Hi, our carrot growers can't find people for hand weeding any more, so I want us to build a laser weeding robot: an electric machine that drives itself down the field astride two ridges, tells weeds from seedlings and burns the weeds. Plan on five a year. Ridges are 750 mm apart, so the wheels run in furrows 1500 mm apart, with more crop outside them. Ridge tops lie 80 to 190 mm above the furrow floor, and the farmer must be able to set the machine for that without opening a cover. On each ridge it has to treat a band 250 mm wide and kill at least two weeds a second. Count on 10 J for a small weed.

It needs 1 m/s between jobs and must climb 15% on soft soil. The headland is 3 m wide: it has to turn round there, and also move straight sideways to the next pair of ridges. Our chargers are for 48 V. I want six hours on a charge at an average of 330 W. Keep it under 100 kg with batteries, for the soil's sake. The trailer takes 2.1 m across, 2.0 m along and 1.2 m high. Expect rain, mud and 30 °C days.

People will walk beside it, so no laser light may reach them; screens have to meet EN 12254. I want a stop within reach on both sides and one by radio, nothing that restarts by itself, brakes that hold on the slope without power, and a way to pull a dead machine off the field. For making it we have the usual firms around us: foundries, moulders, machine shops, sheet-metal and welding shops, printing services, extruders, textile and circuit-board makers, coaters, plus our own assembly bench.

The designer's answer:

**What the field asks**

I design for 106 kg, the sum worked out in the check. On uneven ground two diagonal wheels may carry everything: 106 × 9.81 / 2 = 520 N each. As a separate case I take a side blow of 260 N at a tyre's foot. Climbing 15% with 10% rolling resistance takes 1040 × 0.25 = 260 N.

**1. Four steered wheels**

Skid steering can turn in place, but it tears the soil and can't move sideways. One steered axle can't move sideways either. So all four wheels steer ±90°, with hard stops at 95°. Spinning in place needs 39° and sweeps a circle of about 2.4 m, cable loops included.

Wheelbase is 1200 and the tyres are 606 × 102, which gives 1806 over the tyres.

**2. One leg outside each wheel**

A fork would put a second leg over the crop and trap the wheel. A single outboard leg lets the wheel slide off inward. Its foot is 248 above the furrow, 58 over the highest neighbouring ridge. The steering axis passes through the tyre's middle, so a vertical load doesn't try to steer it.

The leg is a welded box of 2 mm 5052 sheet, 70 × 84, with a 6 mm axle plate.

**3. Equipment at the sides, heads in the middle**

One equipment box above the heads would cover their height controls. Two housings between the wheels, 185 × 440 × 525, keep the packs low and open outward. Two 40 mm slotted profiles join them.

The frame has no suspension. A rocking side would keep all wheels down, but needs a hinge where cables and curtains cross, and adds mass. With a rigid frame the diagonal case puts 520 × 0.6 / 0.36 = 870 N of shear in each cross member. At the end that makes 870 × 0.625 = 540 Nm. On the single end screw, 20 mm from the profile's edge, this would be 27 kN. Milled corner brackets therefore reach 120 along the profile and 85 down, and bolt into 16 mm bulkheads. At the bracket's toe the profile sees 870 × 505 / 5450 = 81 MPa.

**4. Wheel drive**

| | Needed | Given |
|---|---|---|
| Climb, four wheels pulling | 65 N × 0.303 = 20 Nm | 28 Nm rated |
| Climb, two wheels pulling | 39 Nm | 45 Nm peak |
| Parked on 15% | 12 Nm a wheel | 0.4 × 81 = 32 Nm brake |

The drive is a bought 150 W motor with an 81:1 gearbox, spring brake and encoder, screwed into a hollow spindle; its rear end reaches into the leg. Two 6813 bearings, 54 apart, take the side blow: 260 × 303 / 54 = 1.5 kN. The gearbox shaft floats in the hub cap and carries torque only.

**5. Steering that holds without power**

Turning a 520 N wheel on the spot takes about 0.8 × 520 × 0.04 = 17 Nm. A 50 W motor, 28:1 gearbox and 28:1 worm give 29 Nm, 40 at peak. The worm's lead angle is 4.8°, so friction locks it at rest and no brake is fitted; holding under jolts is to be tested.

A machine that dies in the middle of a turn can't be pulled off while its worms hold the wheels askew. The free end of each worm therefore has a 6 mm hexagon socket. With the isolators off and the hood lifted away, a T-handle key reaches it through a plugged hole in the worm's cap; seven turns swing the wheel 90°. At the worm's efficiency of 0.42 this takes 17 / (28 × 0.42) = 1.4 Nm. The motor turns too: a tenth of its rated 0.11 Nm as drag adds 0.011 × 28 / 0.8 = 0.4 Nm. Together that is 18 N at each end of a 100 mm handle.

The 42CrMo4 pivot runs in two taper roller bearings. The side blow gives 260 × 0.84 = 218 Nm, or 90 MPa at its 30 mm shoulder with the 16 mm bore. On the bearings, 50 mm apart at their middles, it makes 4.4 kN. The 40 × 60 × 3 beam behind sees 520 × 420 / 9130 = 24 MPa at its foot.

**6. Aim the beam, not the laser**

Carrying a 6.2 kg head 250 mm across in a quarter of a second takes about 100 N and shakes the frame. Two small mirrors do the aiming instead. Bringing one to 250°/s in 1 ms takes about 0.3 mNm; its motor gives 6, and 18 at peak.

A 250 mm lens would leave the second mirror 180 above the soil and cover only 131 across at ±20°. A 500 mm lens leaves 430 and covers 313 across by 229 along. A 40 W, 450 nm diode delivers 10 J in 0.25 s.

**7. Height from above**

Each head hangs on an M8 screw under a counting knob that stands in the cover. Focus moves from 210 down to 60 above the furrow in 120 turns, by hand, with about 0.1 Nm. The guide bushes are 130 apart and 48 from the screw, so the slide would jam only at a friction of 130 / 96 = 1.35.

**8. Keep the light in**

Laser-rated fabric curtains surround the heads, with their hem at 215. That alone would leave a gap over a low ridge, so each head carries its own skirt, its hem 5 above the focus. A ground switch stops the laser unless soil lies within 25 of the focus.

Two stop buttons on diagonal corners, a radio stop and cover switches feed a two-channel safety relay. It restarts only by a reset button; the lasers also need their own key.

**9. Power and cables**

Two packs hold 2 × 48 × 21 = 2016 Wh. Wheel drivers sit on the legs, so only power and signal loops cross the steering joints; the near left one also has the row camera's lead. A conduit crosses the machine. Cables leave the housings through glands, except the control box's lead, which passes a grommet.

**Making five a year**

No piece repays a mould or die at this number.
- Skins, legs, trays and sheet brackets: 5052 sheet, laser-cut, folded where needed. Most of their threads are pressed-in nuts.
- Steering housings, bulkheads, corner brackets, optical bases and scanner blocks: milled 6061, bearing seats bored in line.
- Hubs, spindles, pivots, worms: turned. Leg bosses are bored after welding.
- Driver boxes, control box, head cases: sintered PA12.
- Frame members, rails, heat sinks: sawn stock.
- Curtains: cut and sewn.
- Bought: drives, bearings, worm wheels, tyres, rims, optics, cameras, packs, cased electronics. The encoder, power and control boards are made to our own layout.

**Assembly**

1. Weld and coat housings, beams and legs.
2. Build the cross frame; bolt on the housings, then the beams and trays.
3. Build each steering head and pin it to its beam.
4. Key on the legs; slide on the wheels; fit circlips, caps and hoods.
5. Close the laser heads on the bench, hang them from below, add slides and skirts.
6. Fit curtains, deck, top lid and radio, then packs, side lids and beam covers.

For service, the side lids open the electronics. A 64 mm hatch in each leg reaches the drive's plug and brake release.

**Check**

- Ridges 750, furrows 1500: met.
- Ridge tops 80 to 190: met, focus 60 to 210, set from outside.
- 250 mm band: met, 313.
- Two weeds a second: to be tested. 0.25 s plus 0.08 s for a full mirror swing gives three; optical losses come off that.
- 1 m/s: met, but only just at the set 32 rpm: 32 / 60 × 1.90 m = 1.01 m/s. The motor's rated 3000 rpm gives 37 rpm at the wheel, which makes up for a soft tyre.
- 15% slope and holding: met by calculation; soft soil to be tested.
- Headland: met, 2.4 m circle and ±90°.
- 48 V chargers: not shown yet. Each pack has its own charge socket, but needs 54.6 V at 8 A; you have to tell me whether your chargers give that and suit lithium packs.
- Driving itself down the field: to be tested; a row camera and a two-antenna satellite receiver are fitted for it.
- Telling weeds from seedlings: to be tested; each head has a camera for it.
- Six hours: 2016 / 330 = 6.1 h, with no reserve for ageing: packs that have lost 2% fall short. Larger ones must be chosen before release, and what they add in mass goes into the next sum; to be tested.
- Under 100 kg: **missed**. Wheels 14, legs 20, heads 12 and frame with packs 60 make 106 kg, or 94 without packs. The specified 97 kg remains the goal. Before release more than 6 kg must come out of the frame and legs; strength and stiffness have to be worked out again.
- Trailer: met, 1884 wide over the driver boxes and about 1940 with their cable loops, 1806 long, 1066 high with the whip antenna.
- 30 °C: diode case 30 + 5 + 15 + 12 = 62 °C against 65 allowed. Thin; to be tested. The computer's outside heat sink is worked out at 57 °C; how warm the packs and the other electronics get in their closed housings still has to be.
- Rain and mud: seals and drains are fitted; to be tested.
- No laser light outside, EN 12254: **missed**. The hems are level, so light may pass under them where a ridge's sides fall away. It may on the ridge's top too: the ground switch lets the soil lie 25 below the focus, which leaves 5 + 25 = 30 under the skirt. Before release each skirt must reach the soil all round; how its hem follows the ridge's sides has to be worked out, and its effect on seedlings has to be tried with the lasers off. The fabric and the finished screen are then to be tested.
- Stops and restart: met in the circuit; to be proved on each machine.
- Recovery: met by calculation, with four tow eyes, latching brake releases, and a hand drive on each worm to straighten the wheels if it dies in the middle of a turn; the effort on the key is to be tested.

Three changes are not in the model yet: it still has the too heavy frame and legs, the 21 Ah packs, and level skirts that end above the soil.

Weak spots: a clod of roughly 65 mm can lift a wheel, and the large sheet pieces need their rims brushed by hand.

design.py (build123d, millimetres) builds the pieces and their assembly, and ends with product, the parts list, where each made piece names the folder of its shop programs. Its other words: bodies: what moves as one, the first standing still; joins: how the copies of a body hold; joints: a tree, each at 0 in the pose drawn; stops: copies that meet at the end of a range; couples: gears, screws, belts and cables; rolls: how it runs on the floor; cables: drawn only; order: each copy with the way it comes from, and how far; show: about six seconds of the product at work; along: threaded on before the wire is fixed; yearly: how many are made in a year; spec: the ratings, loads, sizes and flows of such a product; drives: what moves each axis. Part 1 of 6:

FILE: design.py
"""Laser weeding robot: four steered fat-tyre wheels, two side units, and two laser heads behind a curtain."""

import math
from collections import namedtuple
from functools import cache

from build123d import *


# ---- Vehicle: x across, y along the ridges, z up from the furrow floor
TRACK, WHEELBASE, RIDGE_PITCH = 1500, 1200, 750
SKIN, PLATE, HEAVY = 1.5, 2, 6  # sheet for covers, for legs and trays, and for heavier plates
EDGE_BREAK = 0.3  # brushed onto the rims of the large sheet pieces that a hand meets
WALL = 2.5  # printed housings
FOAM_T, FOAM = 3, 2  # gaskets as cut, and the gap that they are squeezed into
SQUEEZE = (FOAM_T - FOAM) / 2
FOAM_STOP_D = 7.5  # the pads and spacers that a gasket's screws draw a cover onto
SEAL_T, SEAL_GAP, BONDED_SEAL_T, WASHER_STOCK = 1.2, 1, 1, 1.6  # a gland's rubber washer as bought and as squeezed; steel washers with and without a rubber lip
SEAL_SINK = (SEAL_GAP - SEAL_T) / 2

# ---- Wheel: z points outward from the tyre's middle
TYRE_R, TYRE_W, CASING, KNOB_H, KNOB_PITCHES = 303, 102, 3, 4, 56
BEAD_R, BEAD_GRIP, RIM_W, RIM_WALL, RIM_LIP = 203, 0.5, 80, 2.5, 8  # ETRTO 406 bead seat
SPOKES, SPOKE_D, SPOKE_R, SPOKE_LEAD, SPOKE_OFFSET = 32, 2, 56, 7, 12
HUB_HALF, HUB_D, HUB_END_D, HUB_FLANGE_D, HUB_FLANGE_Z, HUB_FLANGE_T = 47, 92, 102, 122, 33.5, 3
WHEEL_BEARING, WHEEL_BEARING_Z = (65, 85, 10), 22  # 6813
WHEEL_SEAL, WHEEL_SEAL_Z = (70, 85, 8), 38  # DIN 3760
CIRCLIP_GROOVE_D, CIRCLIP_GROOVE_W = 62, 2.65  # DIN 471 65 x 2.5
SPINDLE_NOSE, SPINDLE_WEB, SPINDLE_FLANGE_D, SPINDLE_FLANGE_T, SPINDLE_PILOT_D, SPINDLE_PILOT_L = -38, (-22, -14), 98, 8, 60, 4
DRIVE_D, DRIVE_PILOT_D, DRIVE_SHAFT_D, DRIVE_RATIO = 52, 28, 14, 81
GEARBOX_END, MOTOR_END, BRAKE_END, ENCODER_END = 64, 108, 128, 138
CAP_T, CAP_BOSS_D, CAP_BOSS, DRIVE_KEY = 3, 26, (-60, -28), (5, 5, 25)  # DIN 6885 key
DRIVE_SHAFT_END, AXLE_WASHER_D = CAP_BOSS[0] - FOAM, 22  # the shaft stands proud of the cap and floats in it: only the hub's bearings locate the wheel

# ---- Leg: x outward from the steering axis, z from the floor
LEG_IN, LEG_OUT, LEG_W, LEG_FOOT, LEG_TOP = 80, 150, 80, 248, 825
ARM_END, ARM_UNDER, SHOULDER, ARMPIT, AXLE_PLATE_TOP = -35, 745, 45, 38, 360
BOSS_D, BOSS_PROUD, BOSS_RELIEF, STOP_PAD = 44, 2, (32.2, 11), (16, 40)
DRIVER_BOX, DRIVER_BOX_Z, LEAD_HOLE_Z, BOX_GLAND_Y = (110, 80, 40), 723, 692, 11.5
LEAD_HOLE_D, HATCH_D, HATCH_Z = 16, 64, 330  # a plug passes the first, and a hand the second
SHELF_Z, SHELF_BACK, SHELF_FRONT, SHELF_X, SHELF_NOTCH, WASHER_T = 690, 62, 118, (-60, 72), (40, 80), 3

# ---- Steering head: origin on the steering axis, under the housing
HEAD_Z, HOUSING_X, HOUSING_HALF, HOUSING_H, HOUSING_STEP = 834, (-59, 35), 51, 64, (-34, 14)
LOWER_BEARING, LOWER_CUP, UPPER_BEARING, UPPER_CUP = (30, 55, 17), 13, (25, 47, 15), 11.5  # taper roller bearings 32006 X and 32005 X, back to back
LOWER_ABUTMENT, UPPER_ABUTMENT = 35, 30  # the largest that clear the cages of 32006 X and 32005 X at the cones' small ends
WORM_BEARING, PIVOT_SEAL = (12, 32, 10), (38, 55, 7)  # angular contact bearing 7201 B; DIN 3760
GEAR_ROOM_D, GEAR_ROOM_Z, WORM_SEAT = 64, 28, 8
MODULE, TEETH, GEAR_D, GEAR_W, GEAR_Z, GEAR_HUB_D, GEAR_HUB_H, BACKLASH = 2, 28, 62, 18, 42, 38, 4, 0.15
WORM_D, WORM_HALF, WORM_NECK_D, WORM_END, TANG = 24, 18, 16.5, 60, (4, 6)
HAND_KEY = (6, 8)  # width and depth of the hexagon socket in the worm's free end, by which a dead machine is steered
WORM_X = -(MODULE * TEETH + WORM_D) / 2
WORM_LEAD = math.pi * MODULE
FLANK = math.tan(math.radians(20))
PIVOT_BORE, PIVOT_BORE_TOP, NUT_THREAD, NUT_PITCH, NUT_D, NUT_H = 16, 26, 25, 1.5, 38, 7  # KM5 lock nuts
PIVOT_FILLET, MAGNET, MAGNET_HOLDER, MAGNET_RISE = 1, (6, 3), (10, 8), 4
UPPER_KEY, UPPER_KEY_Z, LOWER_KEY, LOWER_KEY_Z = (8, 7, 20), 44, (8, 7, 32), -49  # DIN 6885
LID_SIZE, LID_T, LID_SPIGOT, LID_BORE = (68, 84), 9, 9, 42
FLANGE_SIZE, MOTOR_FLANGE_T, WORM_CAP_T, STEER_MOTOR_D, STEER_MOTOR_L, STEER_PILOT_D = 38, 14, 8, 32, 95, 16
ENCODER_CAP_D, ENCODER_CAP_H, ENCODER_BOARD, ENCODER_BOARD_Z, BOARD_T = 52, 23, (30, 24), 16.1, 1.6
STOP_R, STOP_ANGLE, STEER_RANGE = 34, 112, 90
HOOD_TOP, HOOD_HEM, HOOD_BACK, HOOD_BROW, HOOD_NOSE, HOOD_SLOPE, HOOD_LIP = 99.5, 14, 175, -72, -124, 50, 10
HOOD_W = HOUSING_X[1] - HOUSING_X[0] + 0.2 + 2 * SKIN
HOOD_X = sum(HOUSING_X) / 2
NOSE_GAP = 0.4  # between the folded nose and the cheeks, before coating
LID_TOP = HOUSING_H + LID_T
UPPER_SEAT = LID_TOP - UPPER_BEARING[2]
PIVOT_TOP = LID_TOP + NUT_H + 1
BOSS_TOP, BOSS_FOOT = LEG_TOP + BOSS_PROUD - HEAD_Z, ARM_UNDER - BOSS_PROUD - HEAD_Z
PIVOT_FOOT = BOSS_FOOT - WASHER_T - NUT_H - 2
STOP_HOLE_D = 22.5  # IEC 60947-5-1 panel hole

# ---- Side unit: origin at the foot of the inner wall, x outward
SIDE_X, SIDE_Z, SIDE_W, SIDE_HALF, SIDE_H, RETURN = 625, 245, 185, 220, 525, 25
LID_RIM, LID_PLAY = 14, 1
BEAM, BEAM_WALL, BEAM_OFFSET, BEAM_Z, PLUG_L = (40, 60), 3, 8, 860, 78
BEAM_HALF = WHEELBASE / 2 - HOUSING_HALF
BEAM_X = TRACK / 2 + BEAM_OFFSET - SIDE_X
BEAM_TOP = BEAM_Z + BEAM[1] / 2 - SIDE_Z
FOOT_SIZE, FOOT_T, FOOT_BOLTS = (98, 76), 8, 70
POST_H = BEAM_TOP - BEAM[1] - SIDE_H - FOOT_T
BULKHEAD_T, BULKHEAD_SIZE, BULKHEAD_LIMB, BULKHEAD_ARM = 16, (178, 148), 22, (55, 26, 53)  # depth of its end, of its top limb, and width of its end limb
O_RING_SEAT = (13.2, 1.5)  # for a 9 x 2 O-ring round each bolt that passes the housing's wall or roof
COVER_Y, COVER_BRACKETS, BRACKET_W = (-423, -45), (-370, -100), 30
ANTENNA_Y, ANTENNA_RISE, ANTENNA = 40, 38, (60, 82, 22)
BATTERY, BATTERY_X, BATTERY_Z, BATTERY_PLUG, CHARGE_PLUG, STRAP_W = (115, 300, 125), 95, 30, (-32, 100, 137), (34, 0, 137), 30
TRAY_SIZE, TRAY_Z, MOUNT = (250, 290), 315, (15, 15)
POWER_BOARD, POWER_BOARD_AT, STANDOFF_H = (80, 130), (-76, -60), 8
POWER_OUTLETS = {"converter": (25, -44), "first wheel": (25, -22), "head": (25, 0), "steering": (25, 22), "second wheel": (25, 44)}
POWER_INLETS = {"battery": (-25, -30), "contactor": (-25, 30), "precharge": (-12.5, 18)}
BAYS = {"contactor": ((-92, 75), 56), "terminals": ((-48, 74), 126), "converter": ((8, -62), 96), "steering": ((8, 62), 96),
        "aux": ((82, 75), 70)}  # place on the tray, screw span
RELAY_SPAN, RELAY_BAYS = 126, {"Safety relay": (66, -50), "Laser relay": (100, -50)}  # on the right tray
COMPUTER_AT, COMPUTER_SPAN, COMPUTER_ROOM = (-50, 233), 126, (80, 148)  # on the left housing's inner wall, in a notch of the tray
COOLER_L, COOLER_H, COOLER_BASE, COOLER_FINS, COOLER_FIN_T, COOLER_PITCH, COOLER_SPAN = 140, 30, 6, 14, 2, 10.5, 116  # with the wall, 57 C at 35 W on a sunny 30 C day
CONTROL_BOX, CONTROL_BOX_AT, CONTROL_LID_T = (110, 205, 66), (54, 497), 8
CONTROL_BOARD, CONTROL_BOARD_AT, CONTROL_BOARD_Z, CONTROL_PLUGS = (80, 110), (0, 22), 9, {"bus": (0, -38), "key": (25, -38)}
ISOLATOR_AT, CHARGE_AT, RESISTOR_AT, DRAIN_X, GLAND_PITCH = (110, 340), (130, 215), (55, 250), 20, 45
PANEL_CONTROLS = {"Reset button": (150, 420), "Laser key": (150, 378)}  # on the right housing's far wall, in reach from beside the track
INNER_GLANDS, OUTER_GLANDS = [(30, k * GLAND_PITCH) for k in range(-2, 3)], [(80, (k + 0.5) * GLAND_PITCH) for k in range(-3, 3)]
SINGLE_GLANDS = [INNER_GLANDS[0], INNER_GLANDS[4], *OUTER_GLANDS[2:4]]  # M16 for one thick cable; the others are M20, with an insert for two

# ---- Central module
PROFILE, SLOT_W, SLOT_LIP, SLOT_DEPTH, SLOT_ROOM, CORE_D = 40, 8.2, 4.3, 12.2, 20, 6.8  # 40 x 40 profile, slot 8
MEMBER_Y, MEMBER_Z = 180, 725
MEMBER_TOP, FRAME_IN, FRAME_OUT = MEMBER_Z + PROFILE / 2, MEMBER_Y - PROFILE / 2, MEMBER_Y + PROFILE / 2
RAIL, RAIL_TOP, RAIL_X = (10, 30), 735, (-555, -165, 165, 555)
KNEE, KNEE_W, KNEE_ARM, KNEE_POST, KNEE_TOE = (120, 85), 20, 30, 26, (28, 10)  # the corner bracket
KNEE_SCREWS, KNEE_BOLTS = (50, 106), (47, 73)  # from its corner, along the cross member and down the housing
CLOTH, CURTAIN_HALF, CURTAIN_HEM, CURTAIN_R, CURTAIN_RETURN = 1, 576, 215, 30, 80
CURTAIN_WRAP_TOP, LAP_R, LAP, HEM_WEIGHT = 666, 16, 20, (14, 2)
STRIP, STRIP_L, STRIP_SCREWS, SIDE_STRIP, SPLICE_L, SPLICE_RISE, SEAM_W = (40, 2), 604, (-278, -35, 208), (20, 2), 80, 8, 20
REFLECTOR, REFLECTOR_X = (75, 24, 7), 562
LID_X, DECK_X, DECK_TOP, COVER_SCREW_Y = (-570, 40), (20, 570), RAIL_TOP + PLATE, 110
HANDLE_X, HANDLE_SPAN, MODEM_AT, COVER_GLAND_X = 340, 200, (522, 118), 490
CONDUIT_D, CONDUIT_WALL, CONDUIT_X, CONDUIT_Z, STAND_X, TEE_HALF = 20, 1.5, (30, 585), 808, 566, 52
RADIO_X, RADIO_SPAN, RADIO_FOOT, RADIO_POST, RADIO_PLATE, RADIO, WHIP_H = 258, 62, (120, PROFILE, 8), (12, 133), (110, 96, 8), (100, 56, 72), 170
VENT_Z, VENT_FAN_T, VENT_RIM = 652, 25, 6  # a fan in each inner curtain keeps the head's cell within 5 K of the day's air
HANGER, HANGER_SPAN, HEIGHT_RANGE = (155, 20, 2), 120, (-150, 0)  # a channel's width, depth and thickness; the heads stand at their highest
GUIDE_X, GUIDE_SPAN, GUIDE_PLAY = -50, 130, 0.2  # two bushes a side, 48 from the lift screw and 130 apart: the slide runs up to a friction of 1.3
GUIDE_PIN, GUIDE_BUSH, GUIDE_FLANGE, SLIDE_T, SLIDE_RIM = (8, 14), (10, 3), (15, 1), 4, 11  # diameter and length of each
COUNTER, COUNTER_SPAN, COUNTER_HOLE_D, LIFT_KNOB, LIFT_SPINDLE_D, KNOB_THREAD = (70, 42), 50, 74, (44, 14), 12, 24  # flush with the top lid
LIFT_AT, LIFT_BAR, LIFT_NUT, LIFT_ROD_L = (-98, -20), (25, 8), (35, 30), 320  # beside the head's centre of mass, and clear of the beam

BASE_PLAY, BASE_LEAD_IN = 0.1, 1  # to each hanger
BASE_Z, BASE = 565, (146, 2 * (FRAME_IN - HANGER[2] - BASE_PLAY), 12)
CASE_SIZE, CASE_FLANGE, CASE_REBATE, CASE_SOCKET_Z = (126, 302, 137), (144, 312, 6), 1.5, 90
BEAM_H, MIRROR_GAP, MIRROR_RANGE = 75, 30, 10  # the 6 mm beam leaves along the z axis, and swings 20 degrees each way across the ridge
LENS, LENS_Y, SOURCE_GAP, LENS_TUBE_D, LENS_FLANGE = (25, 4), -40, 36, 30, (46, 4)
FOCAL_LENGTH = 500
FOCUS_Z = BEAM_H - (FOCAL_LENGTH + LENS_Y - MIRROR_GAP)  # 430 under the second mirror: from 60 to 210 above the furrow floor over the height's range
SKIRT_X, SKIRT_TOP, SKIRT_HEM, SKIRT_LAP, BOW = 178, -130, FOCUS_Z + 5, 20, (20, 2)  # the skirt rides with the head, and its hem with the focus
RING_THREAD, RING_PITCH, RING_H = 27, 1, 3
DIODE = (44, 64, 44)
DIODE_Y = LENS_Y - SOURCE_GAP - DIODE[1] / 2
DIAMOND_PIN, DIAMOND_LAND, DIAMOND_FLANK = (4, 16), 1.2, 30  # with the round dowel, it takes up 0.09 either way in the distance of the diode's holes
PEDESTAL_H = BEAM_H - DIODE[2] / 2
SINK, SINK_BASE, SINK_Y, FINS, FIN_T, FIN_PITCH = (130, 92, 46), 6, -110.5, 15, 1.2, 5.2
FAN, FAN_T, FAN_SPAN, GUARD_T = 92, 38, 82.5, 2  # the diode's case: 30 C day + 5 K in the cell + 115 W x 0.13 K/W in the sink + 80 W x 0.15 K/W in the pedestal = 62 C
GALVO_D, GALVO_L, GALVO_REACH, GALVO_SETBACK = 22, 40, 15, 10  # the second one stands back, since the beam walks along its mirror
GALVO_LIP, GALVO_FLAT = (18, 2), 1  # the seat's lip sets a galvanometer's depth, and the set screw on its flat its zero
BLOCK_X, BLOCK_Y, BLOCK_Z, BLOCK_R = (-49, 19), (-16, 22, 56, 80), (BEAM_H - 14, BEAM_H + GALVO_REACH - GALVO_LIP[1], BEAM_H + 36), 7.5
APERTURE, WINDOW, WINDOW_FRAME = (80, 100, 7), (90, 110, 3), (108, 128, 3)
FIELD_STOP = 60  # the frame's opening along the ridge: it stops the beam at 14 degrees, inside the end curtains at any height
DUMP, DUMP_Y, DUMP_FOOT = (84, 95, 3), -56, (43, 58, 24)
BEAM_STOP_Y, BEAM_STOP_Z, BEAM_STOP_T = (-26, 30), (BEAM_H - 8, BEAM_H + 33), 3  # it spans the first mirror's whole swing
WINDOW_SEAT, WINDOW_SEAT_DEPTH = (WINDOW[0] + 0.6, WINDOW[1] + 0.6, 7), WINDOW[2] + 2 * FOAM
CAMERA, CAMERA_Y, CAMERA_BLOCK = (29, 30, 29), 97, (30, 30, 29)
CAMERA_LENS, FILTER_THREAD, FILTER_PITCH, FILTER_NOSE, FILTER_H = (28, 32), 25.5, 0.5, 2, 5  # M25.5 x 0.5 filter thread
DICHROIC, DICHROIC_Z, DICHROIC_SHIFT = (76, 86, 2), CAMERA_BLOCK[2] + CAMERA[2] / 2, -13
DICHROIC_BOND, DICHROIC_PAD, DICHROIC_PAD_SPAN = 0.5, 6, 60  # the soft glue's thickness, which three pads set
LIGHT, LIGHT_AT = (16, 140, 14), (64, 8)
SCAN_DRIVER_AT, LASER_DRIVER_AT, BASE_GLAND_AT, GROUND_SWITCH_AT = (28, -99), (40, 100), (-40, 112), (-27, 137)
LEAD_CLIP_Y, LIGHT_CLIP_AT, LEAD_CLIP_T, LEAD_EYE = (85, 0, -85), (38, 112), 1, (7, 0, 2.5)  # the fan's lead runs along the base's outer edge, out of the beam

# ---- Cased electronic units: width, screw span, height, cooling ribs, sockets
Unit = namedtuple("Unit", "width span height fins sockets")
UNITS = {
    "Wheel driver": Unit(36, 60, 26, 0, 4), "Modem": Unit(50, 52, 78, 0, 1), "Cover switch": Unit(20, 36, 14, 0, 0),
    "Terminal block": Unit(24, BAYS["terminals"][1], 20, 0, 11), "Converter": Unit(60, BAYS["converter"][1], 30, 7, 4),
    "Steering driver": Unit(60, BAYS["steering"][1], 24, 5, 9), "Brake resistor": Unit(30, 80, 24, 3, 1),
    "Computer": Unit(72, COMPUTER_SPAN, 58, 9, 6), "Safety relay": Unit(32, RELAY_SPAN, 45, 0, 5), "Laser relay": Unit(32, RELAY_SPAN, 45, 0, 3),
    "Network switch": Unit(56, BAYS["aux"][1], 28, 0, 4), "Satellite receiver": Unit(50, BAYS["aux"][1], 22, 0, 4),
    "Scanner driver": Unit(50, 74, 32, 6, 3), "Laser driver": Unit(32, 64, 26, 3, 6),
}
END_SOCKETS = {"Wheel driver": 21, "Modem": 10}  # their height on the units that are plugged from the side

UP, DOWN, OUT, IN, FORE, AFT = (0, 0, 1), (0, 0, -1), (1, 0, 0), (-1, 0, 0), (0, -1, 0), (0, 1, 0)
ON = (Align.CENTER, Align.CENTER, Align.MIN)
UNDER = (Align.CENTER, Align.CENTER, Align.MAX)
FLIP, HALF_TURN = Rot(180, 0, 0), Rot(0, 0, 180)
PITCH = {3: 0.5, 4: 0.7, 5: 0.8, 6: 1, 8: 1.25, 12: 1.5, 16: 1.5, 20: 1.5}
CLEAR = {3: 3.4, 4: 4.5, 5: 5.5, 6: 6.6, 8: 9}
CLINCH = {4: (5.4, 7.9, 2), 5: (6.4, 8.7, 2), 6: (8.7, 11, 4)}  # hole, body, height
SLIP, TIGHT = 0.03, 0.02  # taken off a shaft that slides into its seat, and off a hole that a dowel is pressed into
TAP_RUNOUT = 2.5  # pitches of drilled hole under a blind thread
REAM_STOCK, REAM_RUNOUT = 0.2, 1


# ======== Sketches and hole patterns

Holes = namedtuple("Holes", "at way d depth kind", defaults=["plain"])  # kind: plain; reamed or threaded (through); dowel or tapped (blind)


def ring(pcd, count, z=0, start=0):
    return [(pcd / 2 * math.cos(a), pcd / 2 * math.sin(a), z) for a in (math.radians(start + 360 * k / count) for k in range(count))]


def grid(xs, ys, zs):
    return [(x, y, z) for x in xs for y in ys for z in zs]


def pair(half, middle=0):
    return (middle - half, middle + half)


def facing(point, way):
    return Plane(point, z_dir=way).location


def seats(row, lift=0):
    """Places for what enters a row of holes, lift above their mouths."""
    return [facing(Vector(p) - Vector(row.way) * lift, -Vector(row.way)) for p in row.at]


def backs(row, lift=0):
    """Places on the far side of a row of through holes."""
    return [facing(Vector(p) + Vector(row.way) * (row.depth + lift), row.way) for p in row.at]


def drill(*rows):
    """Cuts rows of holes in the part that is being built."""
    for row in rows:
        with Locations(*seats(row)):
            Cylinder(row.d / 2, row.depth, align=UNDER, mode=Mode.SUBTRACT)
            if row.kind == "tapped":
                Cylinder((row.d - PITCH[row.d]) / 2, row.depth + TAP_RUNOUT * PITCH[row.d], align=UNDER, mode=Mode.SUBTRACT)
            if row.kind == "dowel":
                Cylinder(round(row.d - REAM_STOCK, 1) / 2, row.depth + REAM_RUNOUT, align=UNDER, mode=Mode.SUBTRACT)


def outline(points, radii=()):
    """A polygon; radii rounds its corners, one for each point or one for all."""
    radii = [radii] * len(points) if isinstance(radii, (int, float)) else radii
    with BuildSketch() as sketch:
        with BuildLine():
            Polyline(*points, close=True)
        make_face()
        for point, radius in zip(points, radii):
            if radius:
                fillet(sketch.vertices().sort_by_distance((*point, 0))[0], radius)
    face = sketch.sketch.face()
    return face if face.normal_at().Z > 0 else -face


def half_section(points):
    """The (radius, z) section of a turned piece."""
    return Plane.XZ * outline(points)


def sleeve(bore, outside, z0, z1, edge=0.5):
    """Outside and inside of a plain turned sleeve with broken edges."""
    return ([(outside / 2 - edge, z0), (outside / 2, z0 + edge), (outside / 2, z1 - edge), (outside / 2 - edge, z1)],
            [(bore / 2 + edge, z0), (bore / 2, z0 + edge), (bore / 2, z1 - edge), (bore / 2 + edge, z1)])


def folded(path, t, r=None):
    """The section of a folded sheet. The metal lies left of the path; r is the inside radius, one thickness if left out."""
    r = r or t
    ways = [(Vector(b) - Vector(a)).normalized() for a, b in zip(path, path[1:])]
    lefts = [Vector(-w.Y, w.X) for w in ways]
    shifts = [lefts[0], *((a + b) / (1 + a.dot(b)) for a, b in zip(lefts, lefts[1:])), lefts[-1]]
    beside = [(p[0] + s.X * t, p[1] + s.Y * t) for p, s in zip(path, shifts)]
    turns = [a.cross(b).Z > 0 for a, b in zip(ways, ways[1:])]
    near, far = [0, *(r + t * left for left in turns), 0], [0, *(r + t * (not left) for left in turns), 0]
    return outline([*path, *beside[::-1]], near + far[::-1])


def rounded(width, height, radius):
    return outline([(-width / 2, -height / 2), (width / 2, -height / 2), (width / 2, height / 2), (-width / 2, height / 2)], radius)


def finned(faces, base, height):
    """The corners of a heat sink's section, from the places of its fins' faces."""
    gaps = [p for a, b in zip(faces[1::2], faces[2::2]) for p in ((a, height), (a, base), (b, base), (b, height))]
    return [(faces[0], height), *gaps, (faces[-1], height), (faces[-1], 0), (faces[0], 0)]


def block(xs, ys, zs, mode=Mode.ADD):
    """A box between limits, in the part that is being built."""
    with Locations((sum(xs) / 2, sum(ys) / 2, sum(zs) / 2)):
        Box(abs(xs[1] - xs[0]), abs(ys[1] - ys[0]), abs(zs[1] - zs[0]), mode=mode)


def round_bar(d, z0, z1, mode=Mode.ADD, at=Pos()):
    """A cylinder from z0 to z1, in the part that is being built."""
    with Locations(at * Pos(0, 0, z0)):
        Cylinder(d / 2, z1 - z0, align=ON, mode=mode)


def break_rim(part, size, reached=lambda edge: True):
    """Chamfers the rim of the sheet piece that is being built, on both faces and through its bends. A size of 0 leaves it as the laser cuts it."""
    if not size:
        return
    faces = part.faces()
    front = faces.sort_by(SortBy.AREA)[-1]
    back = faces.filter_by(GeomType.PLANE).filter_by(lambda face: face.normal_at().dot(front.normal_at()) < -0.99).sort_by_distance(front.center())[0]
    skin, rim = [front, back], []
    for face in skin:
        for edge in face.outer_wire().edges():
            beyond = next(other for other in faces if other != face and edge in other.edges())
            if beyond.normal_at(edge @ 0.5).dot(face.normal_at(edge @ 0.5)) < 0.99:
                rim.append(edge)
            elif beyond not in skin:
                skin.append(beyond)
    chamfer([edge for edge in rim if reached(edge)], size)


def bearing_seat(size):
    """The bore in aluminium that a bearing is pressed into, about N7."""
    return size[1] - round(0.0006 * size[1], 2)


def key_depth(d, key):
    """From the axis to the floor of a hub's keyway, DIN 6885."""
    return d / 2 + {5: 2.3, 8: 3.3}[key[0]]


# ======== Standard parts


@cache
def make_ring(bore, outside, width):
    with BuildPart() as part:
        round_bar(outside, 0, width)
        round_bar(bore, 0, width, Mode.SUBTRACT)
    return part.part


def make_race(size, outer):
    """One ring of a ball bearing; the outer one carries the balls and seals."""
    bore, outside, width = size
    split = bore + 0.32 * (outside - bore)
    return make_ring(split + 0.2, outside, width) if outer else make_ring(bore, split, width)


@cache
def make_taper_ring(size, cup, outer):
    """The cone of a taper roller bearing with its rollers, its back on z = 0; or the cup, its back at the bearing's full width."""
    bore, outside, width = size
    wide, narrow = outside / 2 - 1.5, outside / 2 - 4.5  # the raceway
    with BuildPart() as part:
        if outer:
            revolve(half_section([(wide, width - cup), (outside / 2, width - cup), (outside / 2, width), (narrow, width)]), Axis.Z)
        else:
            revolve(half_section([(bore / 2 + 1, 0), (bore / 2 + 6, 0), (wide - 0.1, width - cup), (narrow - 0.1, width), (bore / 2, width), (bore / 2, 1)]), Axis.Z)
    return part.part


@cache
def make_lip_seal(bore, outside, width):
    """DIN 3760 shaft seal, its open side toward +z."""
    r, big = bore / 2, outside / 2 + 0.1  # its rubber skin is oversize
    with BuildPart() as part:
        revolve(half_section([(r + 1.5, 0), (big, 0), (big, width), (big - 1.5, width), (big - 1.5, 1.5), (r + 2.8, 1.5), (r + 2, width - 1.5), (r + 0.6, width - 1.5),
                              (r - 0.2, width - 2.8)]), Axis.Z)
    return part.part


@cache
def make_key(width, height, length):
    """DIN 6885 A; it lies along z, with its back at x = 0."""
    with BuildPart() as part:
        with BuildSketch(Plane.YZ):
            SlotOverall(length, width, rotation=90)
        extrude(amount=height)
    return part.part


@cache
def make_standard(name):
    """A catalogue part, from its name."""
    kind, size = name.split()
    d, length = [float(n) for n in size.lstrip("M").split("x")][0], float(size.lstrip("M").split("x")[-1])
    flats = {4: 7, 5: 8, 6: 10, 8: 13, 12: 18, 16: 24}.get(d)
    with BuildPart() as part:
        if kind in ("ISO4762", "ISO7380", "ISO4026", "TAPPING", "ROD"):
            round_bar(d, -length, 0)
            chamfer(part.edges().sort_by(Axis.Z)[0], min(0.12 * d, 0.6))
        if kind == "ISO4762":
            head, top, key = {3: 5.5, 4: 7, 5: 8.5, 6: 10, 8: 13}[d], d, {3: 2.5, 4: 3, 5: 4, 6: 5, 8: 6}[d]
            round_bar(head, 0, top)
        elif kind == "ISO7380":
            head, top, key = {3: (5.7, 1.65, 2), 4: (7.6, 2.2, 2.5), 5: (9.5, 2.75, 3), 6: (10.5, 3.3, 4), 8: (14, 4.4, 5)}[d]
            with BuildSketch(Plane.XZ):
                with BuildLine():
                    Polyline((0.65 * key, top), (0, top), (0, 0), (head / 2, 0), (head / 2, 0.15 * top))
                    RadiusArc((head / 2, 0.15 * top), (0.65 * key, top), -0.7 * head)
                make_face()
            revolve(axis=Axis.Z)
        elif kind == "ISO4026":
            top, key = 0, d / 2
        elif kind == "TAPPING":
            round_bar(4.2, 0, 1.8)
        elif kind in ("ISO10511", "ISO4035"):
            height = {4: 3.2, 5: 4.7, 6: 5.2, 8: 6.8}[d] if kind == "ISO10511" else d / 2
            with BuildSketch():
                RegularPolygon(flats / 2, 6, major_radius=False)
            extrude(amount=height)
            if kind == "ISO10511":
                round_bar(0.94 * flats, height, {4: 5, 5: 6.2, 6: 7, 8: 9.2}[d])
        elif kind == "ISO7089":
            d, outside = {8: (8.4, 16)}[d]
            round_bar(outside, 0, WASHER_STOCK)
        elif kind == "CLINCH":
            shank, body, height = CLINCH[d]
            round_bar(shank, -0.9, 0)
            round_bar(body, 0, height)
        elif kind == "STANDOFF":
            round_bar(d + 1.2, 0, length)
        elif kind == "INSERT":
            round_bar(d + 1, -length, 0)
        elif kind in ("ISO2338", "STUD"):
            round_bar(d, 0, length)
        elif kind == "ORING":
            Torus((d + length) / 2, length / 2)
        elif kind == "GLAND":
            across, nut, top = {12: (15, 16.7, 22), 16: (19, 21.2, 25), 20: (24, 26, 28)}[d]
            with BuildSketch():
                RegularPolygon(across / 2, 6, major_radius=False)
            extrude(amount=3.5)
            revolve(half_section([(0, -8), (d / 2, -8), (d / 2, 0), (0.47 * d, 0), (0.47 * d, 5.5), (nut / 2, 5.5), (nut / 2, top - 5), (0.47 * d, top),
                                  (0, top)]), Axis.Z)
            d = {12: 7.5, 16: 10, 20: 14}[d]
        if kind in ("ISO4762", "ISO7380", "ISO4026"):
            with BuildSketch(Plane.XY.offset(top)):
                RegularPolygon(key / 2, 6, major_radius=False)
            extrude(amount=-0.55 * (top or d), mode=Mode.SUBTRACT)
        elif kind in ("ISO10511", "ISO4035", "ISO7089", "CLINCH", "STANDOFF", "INSERT", "GLAND"):
            round_bar(d, -40, 40, Mode.SUBTRACT)
    return part.part


@cache
def make_gland_nut():
    """DIN 46319 lock nut, M20."""
    with BuildPart() as part:
        with BuildSketch():
            RegularPolygon(12, 6, major_radius=False)
            Circle(10, mode=Mode.SUBTRACT)
        extrude(amount=4)
    return part.part


@cache
def make_breather():
    """M12 membrane vent with its seal; the panel's face is z = 0. Slots in its shank let water out at the panel's level."""
    with BuildPart() as part:
        with BuildSketch():
            RegularPolygon(8.5, 6, major_radius=False)
        extrude(amount=6)
        round_bar(12, -10, 0)
        round_bar(7, -10, 4.5, Mode.SUBTRACT)
        block(pair(10), pair(1.5), (2.5, 4.5), Mode.SUBTRACT)
        block(pair(6), pair(1), (-10, -PLATE), Mode.SUBTRACT)
    return part.part


@cache
def make_dowel(d, length):
    with BuildPart() as part:
        round_bar(d, 0, length)
        chamfer(part.edges().filter_by(GeomType.CIRCLE), 0.5)
    return part.part


@cache
def make_grommet(hole, sheet, blind=False):
    """It sits in a sheet from z = 0 to its thickness; a blind one is shut by a skin."""
    r = hole / 2
    with BuildPart() as part:
        revolve(half_section([(r - 2, -1.5), (r + 1, -1.5), (r + 1, 0), (r, 0), (r, sheet), (r + 1, sheet), (r + 1, sheet + 1.5), (r - 2, sheet + 1.5)]), Axis.Z)
        if blind:
            round_bar(hole - 2, sheet, sheet + 1.5)
    return part.part


@cache
def make_slot_nut(d):
    """For slot 8. The profile's face is z = 0."""
    with BuildPart() as part:
        extrude(Plane.YZ * outline([(-3.9, -1.5), (-3.9, -SLOT_LIP), (-6.8, -SLOT_LIP), (-6.8, -7), (-4, -10), (4, -10), (6.8, -7), (6.8, -SLOT_LIP), (3.9, -SLOT_LIP),
                                    (3.9, -1.5)]), amount=10, both=True)
        round_bar(d, -11, 0, Mode.SUBTRACT)
    return part.part


EAR_T = 3


def ear_holes(span, d=CLEAR[4], t=EAR_T):
    return Holes(grid([0], pair(span / 2), [t]), DOWN, d, t)


def socket(name, k):
    """The mouth of a unit's socket."""
    width, span, height, _, count = UNITS[name]
    y = (k - (count - 1) / 2) * (span - 18) / count
    return (-width / 2 - 4, y, END_SOCKETS[name]) if name in END_SOCKETS else (4 - width / 2, y, height + 4)


@cache
def make_unit(name):
    """A cased electronic unit with an ear at each end, cooling ribs on top and a row of sockets along its -x edge."""
    width, span, height, fins, sockets = UNITS[name]
    length = span - 12
    with BuildPart() as part:
        extrude(rounded(min(width, 24), span + 10, 3), amount=EAR_T)
        extrude(rounded(width, length, 3), amount=height)
        if fins:
            with Locations((0, 0, height)), GridLocations(width / (fins + 1), 0, fins, 1):
                Box(width / (fins + 1) / 2, length, 4, align=UNDER, mode=Mode.SUBTRACT)
        for k in range(sockets):
            with Locations(facing(socket(name, k), IN) if name in END_SOCKETS else Pos(socket(name, k))):
                Cylinder(3.6, 10, align=UNDER)
        drill(ear_holes(span))
    return part.part


@cache
def make_panel_switch(hole, head, height, bar):
    """A panel switch, its face at z = 0: a mushroom, or a collar with a bar to turn. Its shank and contacts are drawn as one body."""
    with BuildPart() as part:
        round_bar(hole - 0.3, -36, 0)
        round_bar(hole + 7, 0, 6)
        if bar:
            round_bar(hole - 3, 6, 10)
            extrude(Pos(0, 0, 10) * rounded(head, bar, bar / 3), amount=height - 10)
        else:
            round_bar(hole - 4, 6, height - 11)
            revolve(Plane.XZ * outline([(0, height - 11), (head / 2, height - 11), (head / 2, height - 2), (0, height)], [0, 1, 5, 0]), Axis.Z)
    return part.part


@cache
def make_charge_socket():
    """Its face is z = 0; the screw cap is on."""
    with BuildPart() as part:
        round_bar(STOP_HOLE_D - 0.3, -20, 0)
        round_bar(STOP_HOLE_D + 7, 0, 4)
        round_bar(STOP_HOLE_D + 3, 4, 18)
        fillet(part.edges().group_by(Axis.Z)[-1], 2)
    return part.part


@cache
def make_panel_nut(hole):
    return make_ring(hole - 0.3, hole + 7, 6)


# ======== Wheel and hub drive

SPOKE_LEAN = [(side, 360 * (2 * k + (side > 0)) / SPOKES, SPOKE_LEAD * (-1) ** k) for side in (-1, 1) for k in range(SPOKES // 2)]  # flange, angle at the rim, lead of the hub's hole
SPOKE_Z = HUB_FLANGE_Z - 1.3
SPOKE_RUN = math.dist((BEAD_R, 0), ring(2 * SPOKE_R, 1, start=SPOKE_LEAD)[0][:2])
NIPPLE = facing((SPOKE_RUN, 0, SPOKE_OFFSET - SPOKE_Z), (SPOKE_RUN, 0, SPOKE_OFFSET - SPOKE_Z))


def spoke_places():
    places = []
    for side, angle, lead in SPOKE_LEAN:
        hub, rim = Vector(ring(2 * SPOKE_R, 1, side * SPOKE_Z, angle + lead)[0]), Vector(ring(2 * BEAD_R, 1, side * SPOKE_Z, angle)[0])
        places.append(Plane(hub, x_dir=rim - hub, z_dir=(0, 0, side)).location)
    return places


@cache
def make_tyre():
    centre, r = TYRE_R - KNOB_H - TYRE_W / 2, TYRE_W / 2
    with BuildPart() as pitch:
        with BuildSketch(Plane.XZ):
            for radius, half, mode in ((r, RIM_W / 2 - RIM_WALL, Mode.ADD), (r - CASING, RIM_W / 2 - RIM_WALL - 4, Mode.SUBTRACT)):
                with BuildLine():
                    meet = centre - math.sqrt(radius**2 - half**2)
                    ThreePointArc((meet, half), (centre + radius, 0), (meet, -half))
                    Polyline((meet, -half), (BEAD_R - BEAD_GRIP, -half), (BEAD_R - BEAD_GRIP, half), (meet, half))
                make_face(mode=mode)
        revolve(axis=Axis.Z, revolution_arc=360 / KNOB_PITCHES)
        rows = [(0.25, a) for a in (-60, -30, 0, 30, 60)] + [(0.75, a) for a in (-45, -15, 15, 45)]
        with Locations(*[Rot(0, 0, 360 * along / KNOB_PITCHES) * Pos(centre, 0, 0) * Rot(0, 90 - a, 0) * Pos(0, 0, r + KNOB_H) for along, a in rows]):
            Box(10, 12, KNOB_H + 1.5, align=UNDER)
    ends = pitch.faces().filter_by(GeomType.PLANE).filter_by(lambda face: face.bounding_box().size.Z > TYRE_W - 1)
    skin = [face for face in pitch.faces() if face not in ends]
    return Solid(Shell([face.rotate(Axis.Z, 360 * k / KNOB_PITCHES) for k in range(KNOB_PITCHES) for face in skin]))  # the pitches, sewn into a ring


@cache
def make_rim():
    half, bed, lip = RIM_W / 2, BEAD_R - RIM_WALL, BEAD_R + RIM_LIP
    with BuildPart() as part:
        revolve(Plane.XZ * outline([(bed, -half), (lip, -half), (lip, RIM_WALL - half), (BEAD_R, RIM_WALL - half), (BEAD_R, half - RIM_WALL), (lip, half - RIM_WALL),
                                    (lip, half), (bed, half)], [2, 1, 1, 0, 0, 1, 1, 2]), Axis.Z)
        with Locations(*[place * NIPPLE for place in spoke_places()]):
            Cylinder(2.1, 12, mode=Mode.SUBTRACT)
            with Locations((0, 0, -1.5)):
                Cone(2, 5.5, 3.5, align=ON, mode=Mode.SUBTRACT)
        round_bar(6, bed - 30, bed + 1, at=Rot(0, 0, 180 / SPOKES) * Rot(0, 90, 0))  # valve stem
    return part.part


@cache
def make_spoke():
    """J-bend spoke with its nipple; the origin is the elbow."""
    flange = HUB_FLANGE_Z + HUB_FLANGE_T - SPOKE_Z
    with BuildPart() as part:
        round_bar(2.4, -1.3, flange)
        round_bar(4, flange, flange + 1)
        round_bar(SPOKE_D, -NIPPLE.position.length, 0, at=NIPPLE)
        revolve(NIPPLE * half_section([(0, -14), (2, -14), (2, -1.5), (3.5, 0), (3.5, 1.5), (0, 1.5)]), Axis((0, 0, 0), NIPPLE.position))
    return part.part


CAP_PCD = 94
HUB_OUTSIDE = [(HUB_END_D / 2 - 0.5, -HUB_HALF), (HUB_END_D / 2, 0.5 - HUB_HALF), (HUB_END_D / 2, -HUB_FLANGE_Z - HUB_FLANGE_T),
               (HUB_FLANGE_D / 2, -HUB_FLANGE_Z - HUB_FLANGE_T), (HUB_FLANGE_D / 2, -HUB_FLANGE_Z), (HUB_D / 2, -HUB_FLANGE_Z)]
HUB_SEAT_R = bearing_seat(WHEEL_BEARING) / 2
HUB_INSIDE = [(HUB_SEAT_R + 0.5, -HUB_HALF), (HUB_SEAT_R, 0.5 - HUB_HALF), (HUB_SEAT_R, -WHEEL_BEARING_Z), (HUB_SEAT_R - 2.5, -WHEEL_BEARING_Z)]
HUB_OUTSIDE, HUB_INSIDE = (half + [(r, -z) for r, z in half[::-1]] for half in (HUB_OUTSIDE, HUB_INSIDE))
HUB_HOLES = [Holes(ring(CAP_PCD, 6, -HUB_HALF), UP, 4, 8, "tapped"),
             *(Holes([ring(2 * SPOKE_R, 1, side * (HUB_FLANGE_Z + HUB_FLANGE_T), angle + lead)[0] for s, angle, lead in SPOKE_LEAN if s == side], (0, 0, -side), 2.6,
                     HUB_FLANGE_T) for side in (-1, 1))]


@cache
def make_hub():
    with BuildPart() as part:
        revolve(half_section(HUB_OUTSIDE + HUB_INSIDE[::-1]), Axis.Z)
        drill(*HUB_HOLES)
    return part.part


HUB_CAP_OUTSIDE = [(CAP_BOSS_D / 2 - 1, CAP_BOSS[0]), (CAP_BOSS_D / 2, CAP_BOSS[0] + 1), (CAP_BOSS_D / 2, -HUB_HALF - CAP_T), (HUB_END_D / 2 - 0.5, -HUB_HALF - CAP_T),
                   (HUB_END_D / 2, 0.5 - HUB_HALF - CAP_T), (HUB_END_D / 2, -HUB_HALF),
                   (HUB_SEAT_R - SLIP, -HUB_HALF), (HUB_SEAT_R - SLIP, 1.5 - HUB_HALF), (HUB_SEAT_R - 0.5, 2 - HUB_HALF), (CAP_BOSS_D / 2, 2 - HUB_HALF),
                   (CAP_BOSS_D / 2, CAP_BOSS[1] - 0.5), (CAP_BOSS_D / 2 - 0.5, CAP_BOSS[1])]
HUB_CAP_INSIDE = [(DRIVE_SHAFT_D / 2, CAP_BOSS[0]), (DRIVE_SHAFT_D / 2, CAP_BOSS[1] - 0.5), (DRIVE_SHAFT_D / 2 + 0.5, CAP_BOSS[1])]
HUB_CAP_HOLES = [Holes(ring(CAP_PCD, 6, -HUB_HALF - CAP_T), UP, CLEAR[4], CAP_T)]


@cache
def make_hub_cap():
    with BuildPart() as part:
        revolve(half_section(HUB_CAP_OUTSIDE + HUB_CAP_INSIDE[::-1]), Axis.Z)
        block((0, key_depth(DRIVE_SHAFT_D, DRIVE_KEY)), pair(DRIVE_KEY[0] / 2), CAP_BOSS, Mode.SUBTRACT)
        drill(*HUB_CAP_HOLES)
    return part.part


BEARING_END = WHEEL_BEARING_Z + WHEEL_BEARING[2]
SPINDLE_BOLTS = 29
SPINDLE_R = (WHEEL_BEARING[0] - SLIP) / 2  # the inner rings stand still, and slide on with the wheel
SPINDLE_OUTSIDE = [(SPINDLE_R - 1, SPINDLE_NOSE), (SPINDLE_R, SPINDLE_NOSE + 1), (SPINDLE_R, BEARING_END), (WHEEL_SEAL[0] / 2 - 0.5, BEARING_END),
                   (WHEEL_SEAL[0] / 2, BEARING_END + 1.5),
                   (WHEEL_SEAL[0] / 2, LEG_IN - SPINDLE_FLANGE_T), (SPINDLE_FLANGE_D / 2 - 0.5, LEG_IN - SPINDLE_FLANGE_T),
                   (SPINDLE_FLANGE_D / 2, LEG_IN - SPINDLE_FLANGE_T + 0.5), (SPINDLE_FLANGE_D / 2, LEG_IN),
                   (SPINDLE_PILOT_D / 2 - 0.2, LEG_IN), (SPINDLE_PILOT_D / 2 - 0.2, LEG_IN + SPINDLE_PILOT_L - 0.5),
                   (SPINDLE_PILOT_D / 2 - 0.7, LEG_IN + SPINDLE_PILOT_L)]
SPINDLE_INSIDE = [(DRIVE_D / 2 + 1, SPINDLE_NOSE), (DRIVE_D / 2 + 1, SPINDLE_WEB[0]), (DRIVE_PILOT_D / 2, SPINDLE_WEB[0]), (DRIVE_PILOT_D / 2, SPINDLE_WEB[1]),
                  (DRIVE_D / 2 + 0.5, SPINDLE_WEB[1]), (DRIVE_D / 2 + 0.5, LEG_IN + SPINDLE_PILOT_L - 0.5), (DRIVE_D / 2 + 1, LEG_IN + SPINDLE_PILOT_L)]
SPINDLE_GROOVE = (CIRCLIP_GROOVE_D, -BEARING_END - CIRCLIP_GROOVE_W, -BEARING_END)
SPINDLE_HOLES = [Holes(ring(42, 4, SPINDLE_WEB[0], 45), UP, CLEAR[5], SPINDLE_WEB[1] - SPINDLE_WEB[0]),
                 Holes(grid(pair(SPINDLE_BOLTS), pair(SPINDLE_BOLTS), [LEG_IN]), DOWN, CLEAR[6], SPINDLE_FLANGE_T)]


@cache
def make_spindle():
    with BuildPart() as part:
        revolve(half_section(SPINDLE_OUTSIDE + SPINDLE_INSIDE[::-1]), Axis.Z)
        d, z0, z1 = SPINDLE_GROOVE
        revolve(half_section([(d / 2, z0), (d / 2 + 5, z0), (d / 2 + 5, z1), (d / 2, z1)]), Axis.Z, mode=Mode.SUBTRACT)
        drill(*SPINDLE_HOLES)
    return part.part


HUB_SPACER = sleeve(WHEEL_BEARING[0] + 0.3, WHEEL_SEAL[0], -WHEEL_BEARING_Z, WHEEL_BEARING_Z, 0.3)  # between the inner rings


@cache
def make_hub_spacer():
    with BuildPart() as part:
        revolve(half_section(HUB_SPACER[0] + HUB_SPACER[1][::-1]), Axis.Z)
    return part.part


@cache
def make_axle_washer():
    """It is screwed to the shaft's end alone, and holds the key and a foam ring in."""
    return make_ring(CLEAR[5], AXLE_WASHER_D, PLATE)


@cache
def make_axle_seal():
    """It keeps soil out of the keyway, and gives where the shaft comes out short."""
    return make_ring(DRIVE_SHAFT_D, AXLE_WASHER_D, FOAM_T)


@cache
def make_circlip():
    with BuildPart() as part:
        round_bar(CIRCLIP_GROOVE_D + 9, 0, 2.5)
        round_bar(CIRCLIP_GROOVE_D, 0, 2.5, Mode.SUBTRACT)
        block((0, 50), pair(3), (0, 2.5), Mode.SUBTRACT)
    return part.part


GEARBOX_HOLES = Holes([(x, y, SPINDLE_WEB[1]) for x, y, _ in SPINDLE_HOLES[0].at], UP, 5, 10, "threaded")
OUTPUT_HOLE = Holes([(0, 0, DRIVE_SHAFT_END)], UP, 5, 12, "threaded")
DRIVE_KEY_AT = Pos(DRIVE_SHAFT_D / 2 - 3, 0, sum(CAP_BOSS) / 2)
ROTOR_SHAFT_D, CARRIER_D = 8, 42

@cache
def make_gearbox_case():
    """Front flange and toothed ring of the planetary gearbox."""
    with BuildPart() as part:
        round_bar(DRIVE_D, SPINDLE_WEB[1], GEARBOX_END)
        round_bar(DRIVE_PILOT_D - SLIP, SPINDLE_WEB[1] - 4, SPINDLE_WEB[1])
        round_bar(DRIVE_SHAFT_D + 0.1, SPINDLE_WEB[0], 0, Mode.SUBTRACT)
        round_bar(CARRIER_D + 1, 0, GEARBOX_END, Mode.SUBTRACT)
        drill(GEARBOX_HOLES)
    return part.part


@cache
def make_gearbox_output():
    """Planet carriers and output shaft."""
    with BuildPart() as part:
        round_bar(DRIVE_SHAFT_D - SLIP, DRIVE_SHAFT_END, 0.1)
        round_bar(CARRIER_D, 0.1, GEARBOX_END - 0.1)
        round_bar(13, GEARBOX_END - 18, GEARBOX_END, Mode.SUBTRACT)
        add(DRIVE_KEY_AT * make_key(*DRIVE_KEY), mode=Mode.SUBTRACT)
        drill(OUTPUT_HOLE)
    return part.part


@cache
def make_sun_gear():
    return make_ring(ROTOR_SHAFT_D, 12, 16)


@cache
def make_wheel_stator():
    with BuildPart() as part:
        round_bar(DRIVE_D, GEARBOX_END, MOTOR_END)
        round_bar(29, GEARBOX_END + 5, MOTOR_END - 5, Mode.SUBTRACT)
        round_bar(ROTOR_SHAFT_D + 0.1, GEARBOX_END, MOTOR_END, Mode.SUBTRACT)
    return part.part


@cache
def make_wheel_rotor():
    with BuildPart() as part:
        round_bar(ROTOR_SHAFT_D, GEARBOX_END - 17, ENCODER_END - 5)
        round_bar(28, GEARBOX_END + 5.1, MOTOR_END - 5.1)
    return part.part


@cache
def make_brake():
    """Coil, springs and armature; the friction disc runs in its front end. The lever that frees it by hand lies behind the leg's hatch; it is drawn fixed"""
    with BuildPart() as part:
        round_bar(46, MOTOR_END, BRAKE_END)
        with Locations(Rot(0, 0, 60)):
            block((-26, -22), pair(4), (BRAKE_END - 10, ENCODER_END + 4))
        round_bar(39, MOTOR_END, MOTOR_END + 4.4, Mode.SUBTRACT)
        round_bar(ROTOR_SHAFT_D + 2, MOTOR_END, BRAKE_END, Mode.SUBTRACT)
    return part.part


@cache
def make_wheel_encoder():
    with BuildPart() as part:
        round_bar(40, BRAKE_END, ENCODER_END)
        block((-26, -15), pair(8), (BRAKE_END + 1, ENCODER_END))  # socket for motor, brake and encoder
        round_bar(ROTOR_SHAFT_D + 2, BRAKE_END, ENCODER_END - 4, Mode.SUBTRACT)
    return part.part


# ======== Leg

LEG_BACK = [(LEG_IN + HEAVY, LEG_FOOT), (LEG_OUT, LEG_FOOT), (LEG_OUT, LEG_TOP - SHOULDER), (LEG_OUT - SHOULDER, LEG_TOP), (ARM_END, LEG_TOP), (ARM_END, ARM_UNDER)]
LEG_BELLY = [(ARM_END + PLATE, ARM_UNDER), (LEG_IN - ARMPIT, ARM_UNDER), (LEG_IN, ARM_UNDER - ARMPIT), (LEG_IN, AXLE_PLATE_TOP)]
BOX_SCREWS = grid(pair(DRIVER_BOX[0] / 2 - 8), pair(DRIVER_BOX[1] / 2 - 9), [6])
WHEEL_DRIVER_Z, WHEEL_DRIVER_SPAN = DRIVER_BOX_Z + 12, UNITS["Wheel driver"].span
BOX_NUTS = Holes([(LEG_OUT, y, DRIVER_BOX_Z + x) for x, y, _ in BOX_SCREWS], IN, CLINCH[4][0], PLATE)
WHEEL_DRIVER_NUTS = Holes(grid([LEG_OUT], pair(WHEEL_DRIVER_SPAN / 2), [WHEEL_DRIVER_Z]), IN, CLINCH[4][0], PLATE)
LEG_STOP_HOLE = Holes([(STOP_R, 0, LEG_TOP)], DOWN, CLEAR[6], PLATE)
STOP_PAD_HOLE = Holes([(STOP_R, 0, LEG_TOP - PLATE)], DOWN, CLINCH[6][0], HEAVY)
LEAD_HOLES = Holes(grid([LEG_OUT], pair(socket("Wheel driver", 3)[1]), [LEAD_HOLE_Z]), IN, LEAD_HOLE_D, PLATE)
HATCH = Holes([(LEG_OUT, 0, HATCH_Z)], IN, HATCH_D, PLATE)
SPINDLE_NUTS = Holes(grid([LEG_IN], pair(SPINDLE_BOLTS), pair(SPINDLE_BOLTS, TYRE_R)), OUT, CLINCH[6][0], HEAVY)


@cache
def make_leg_cheek(edge=EDGE_BREAK):
    with BuildPart() as part:
        extrude(Plane.XZ * outline([(LEG_IN, LEG_FOOT), *LEG_BACK[1:], *LEG_BELLY[1:3]], [0, *[2 * PLATE] * 4, 0, PLATE, PLATE]), amount=PLATE / 2, both=True)
        break_rim(part, edge)
    return part.part


@cache
def make_leg_back():
    with BuildPart() as part:
        extrude(Plane.XZ * folded(LEG_BACK, PLATE), amount=LEG_W / 2, both=True)
        drill(BOX_NUTS, WHEEL_DRIVER_NUTS, LEG_STOP_HOLE, LEAD_HOLES, HATCH, Holes([(0, 0, LEG_TOP)], DOWN, BOSS_D + 0.4, PLATE),
              Holes([((LEG_IN + LEG_OUT) / 2, 0, LEG_FOOT)], UP, 5, PLATE))  # drain
    return part.part


@cache
def make_leg_belly():
    with BuildPart() as part:
        extrude(Plane.XZ * folded(LEG_BELLY, PLATE), amount=LEG_W / 2, both=True)
        drill(Holes([(0, 0, ARM_UNDER)], UP, BOSS_D + 0.4, PLATE))
    return part.part


@cache
def make_stop_pad():
    """Welded under the leg's top, it takes the stop screw's blow into the boss."""
    with BuildPart() as part:
        block((BOSS_D / 2 - 4, STOP_R + STOP_PAD[0]), pair(STOP_PAD[1] / 2), (LEG_TOP - PLATE - HEAVY, LEG_TOP - PLATE))
        drill(STOP_PAD_HOLE, STOP_PAD_HOLE._replace(at=[(0, 0, LEG_TOP - PLATE)], d=BOSS_D + 0.4))
    return part.part


@cache
def make_axle_plate():
    with BuildPart() as part:
        block((LEG_IN, LEG_IN + HEAVY), pair(LEG_W / 2), (LEG_FOOT, AXLE_PLATE_TOP))
        drill(SPINDLE_NUTS, Holes([(LEG_IN, 0, TYRE_R)], OUT, SPINDLE_PILOT_D, HEAVY))
    return part.part


BOSS_OUTSIDE = sleeve(LOWER_BEARING[0], BOSS_D, BOSS_FOOT, BOSS_TOP)[0]
BOSS_MOUTH = [(BOSS_RELIEF[0] / 2, 0), (BOSS_RELIEF[0] / 2, BOSS_RELIEF[1]), (LOWER_BEARING[0] / 2, BOSS_RELIEF[1] + 2)]
BOSS_INSIDE = [(r, BOSS_FOOT + z) for r, z in BOSS_MOUTH] + [(r, BOSS_TOP - z) for r, z in BOSS_MOUTH[::-1]]


@cache
def make_leg_boss():
    """The bore is relieved at both ends, and bored to size once the leg is welded."""
    with BuildPart() as part:
        revolve(half_section(BOSS_OUTSIDE + BOSS_INSIDE[::-1]), Axis.Z)
        block((0, key_depth(LOWER_BEARING[0], LOWER_KEY)), pair(LOWER_KEY[0] / 2), (BOSS_FOOT, BOSS_TOP), Mode.SUBTRACT)
    return part.part


@cache
def make_boss_washer():
    return make_ring(NUT_THREAD + 0.5, BOSS_D, WASHER_T)


DRIVER_BOX_GLANDS = Holes(grid([DRIVER_BOX[0] / 2], pair(BOX_GLAND_Y), [DRIVER_BOX[2] / 2]), IN, 12.3, WALL)


@cache
def make_driver_box():
    """A cup that is open toward the leg; its +x end points down."""
    length, width, height = DRIVER_BOX
    with BuildPart() as part:
        extrude(rounded(length, width, 9), amount=height)
        fillet(part.edges().group_by(Axis.Z)[-1], 5)
        extrude(rounded(length - 2 * WALL, width - 2 * WALL, 9 - WALL), amount=height - WALL - 2, mode=Mode.SUBTRACT)
        for x, y, _ in BOX_SCREWS:
            round_bar(13, 0, height - WALL, at=Pos(x, y))
            round_bar(FOAM_STOP_D, -FOAM, 0, at=Pos(x, y))
        drill(Holes(BOX_SCREWS, DOWN, CLEAR[4], 6 + FOAM), Holes(BOX_SCREWS, UP, 8.5, height), DRIVER_BOX_GLANDS)
    return part.part


@cache
def make_driver_gasket():
    length, width, _ = DRIVER_BOX
    with BuildPart() as part:
        extrude(rounded(length, width, 9), amount=FOAM_T)
        extrude(rounded(length - 28, width - 9, 3), amount=FOAM_T, mode=Mode.SUBTRACT)
        drill(Holes(BOX_SCREWS, DOWN, FOAM_STOP_D, 6))
    return part.part


CABLE_MOUNT_AT, MOUNT_EYE, BEAM_MOUNT_Y = (50, ARM_UNDER + 22), 10, 140
HOUSING_MOUNT_AT = ((HOUSING_X[0] + HOUSING_STEP[0]) / 2, 38)  # in the steering housing's step: the thin cables' loops hang from it, clear of the tyre


@cache
def make_cable_mount():
    """Self-adhesive saddle with its tie; the cable runs along x."""
    with BuildPart() as part:
        extrude(rounded(24, 24, 3), amount=3)
        round_bar(17, -2.5, 2.5, at=Pos(0, 0, MOUNT_EYE) * Rot(0, 90, 0))
        round_bar(13, -2.5, 2.5, Mode.SUBTRACT, Pos(0, 0, MOUNT_EYE) * Rot(0, 90, 0))
    return part.part


ROW_CAMERA_AT = (52, SHELF_FRONT - 17, SHELF_Z + WASHER_T)
CAMERA_HOLES = Holes(grid(pair(10), pair(10), [0]), UP, 3, 6, "threaded")
SHELF_HOLES = Holes([(ROW_CAMERA_AT[0] + x, ROW_CAMERA_AT[1] + y, SHELF_Z) for x, y, _ in CAMERA_HOLES.at], UP, CLEAR[3], WASHER_T)


@cache
def make_camera_shelf():
    """It takes the place of the washer under the near left leg's boss."""
    top = HEAD_Z + BOSS_FOOT - WASHER_T
    with BuildPart() as part:
        extrude(Plane.YZ.offset(SHELF_X[0]) * folded([(-28, top), (SHELF_BACK, top), (SHELF_BACK, SHELF_Z), (SHELF_FRONT, SHELF_Z)], WASHER_T),
                amount=SHELF_X[1] - SHELF_X[0])
        for xs in ((SHELF_X[0], -30), (30, SHELF_X[1])):
            block(xs, (-28, SHELF_BACK - 15), (top, top + WASHER_T), Mode.SUBTRACT)
        block((SHELF_NOTCH[0], SHELF_X[1]), (0, SHELF_NOTCH[1]), (SHELF_Z, top + WASHER_T), Mode.SUBTRACT)  # room for the camera's plug
        drill(SHELF_HOLES, Holes([(0, 0, top)], UP, NUT_THREAD + 0.5, WASHER_T))
    return part.part


CAMERA_PLUG = (0, -CAMERA[1] / 2 - 23, CAMERA[2] / 2 + 26)  # where the cable leaves it
FILTER_SEAT = facing((0, CAMERA[1] / 2 + CAMERA_LENS[1], CAMERA[2] / 2), AFT)


@cache
def make_camera():
    """Cube camera with a C-mount lens (1 inch, 32 threads) that looks along +y; its angled M12 plug is on."""
    (w, length, h), (lens_d, front) = CAMERA, CAMERA_LENS
    axis = facing((0, length / 2, h / 2), AFT)
    with BuildPart() as part:
        extrude(rounded(w, length, 2), amount=h)
        for d, z0, z1 in ((25.4, 0, 8), (lens_d, 8, 17), (26, 17, 21), (lens_d, 21, front)):
            round_bar(d, z0, z1, at=axis)
        round_bar(FILTER_THREAD, -FILTER_NOSE - 1, 0, Mode.SUBTRACT, FILTER_SEAT)
        round_bar(10, -length - 6, -length, at=axis)
        round_bar(14.5, -length - 30, -length - 6, at=axis)
        round_bar(11, h / 2, CAMERA_PLUG[2], at=Pos(CAMERA_PLUG[:2]))
        drill(CAMERA_HOLES)
    return part.part


# ======== Steering head

PLUG_Z = BEAM_Z - HEAD_Z
LOWER_SEAT = PIVOT_SEAL[2] + LOWER_BEARING[2]
FLANGE_SCREWS = grid(pair(14.5), pair(14.5), [0])
LID_SCREWS = grid(pair(14), pair(35), [HOUSING_H])
DOWEL, PLUG_DOWELS = (6, 20), [(-10, -19, 0), (10, 19, 0)]  # they keep the wheel upright under a side load
HOUSING_LID_HOLES = Holes(LID_SCREWS, DOWN, 5, 12.5, "tapped")
HOUSING_STOP_HOLES = Holes([ring(2 * STOP_R, 1, 0, s * STOP_ANGLE)[0] for s in (-1, 1)], UP, 6, 10, "tapped")
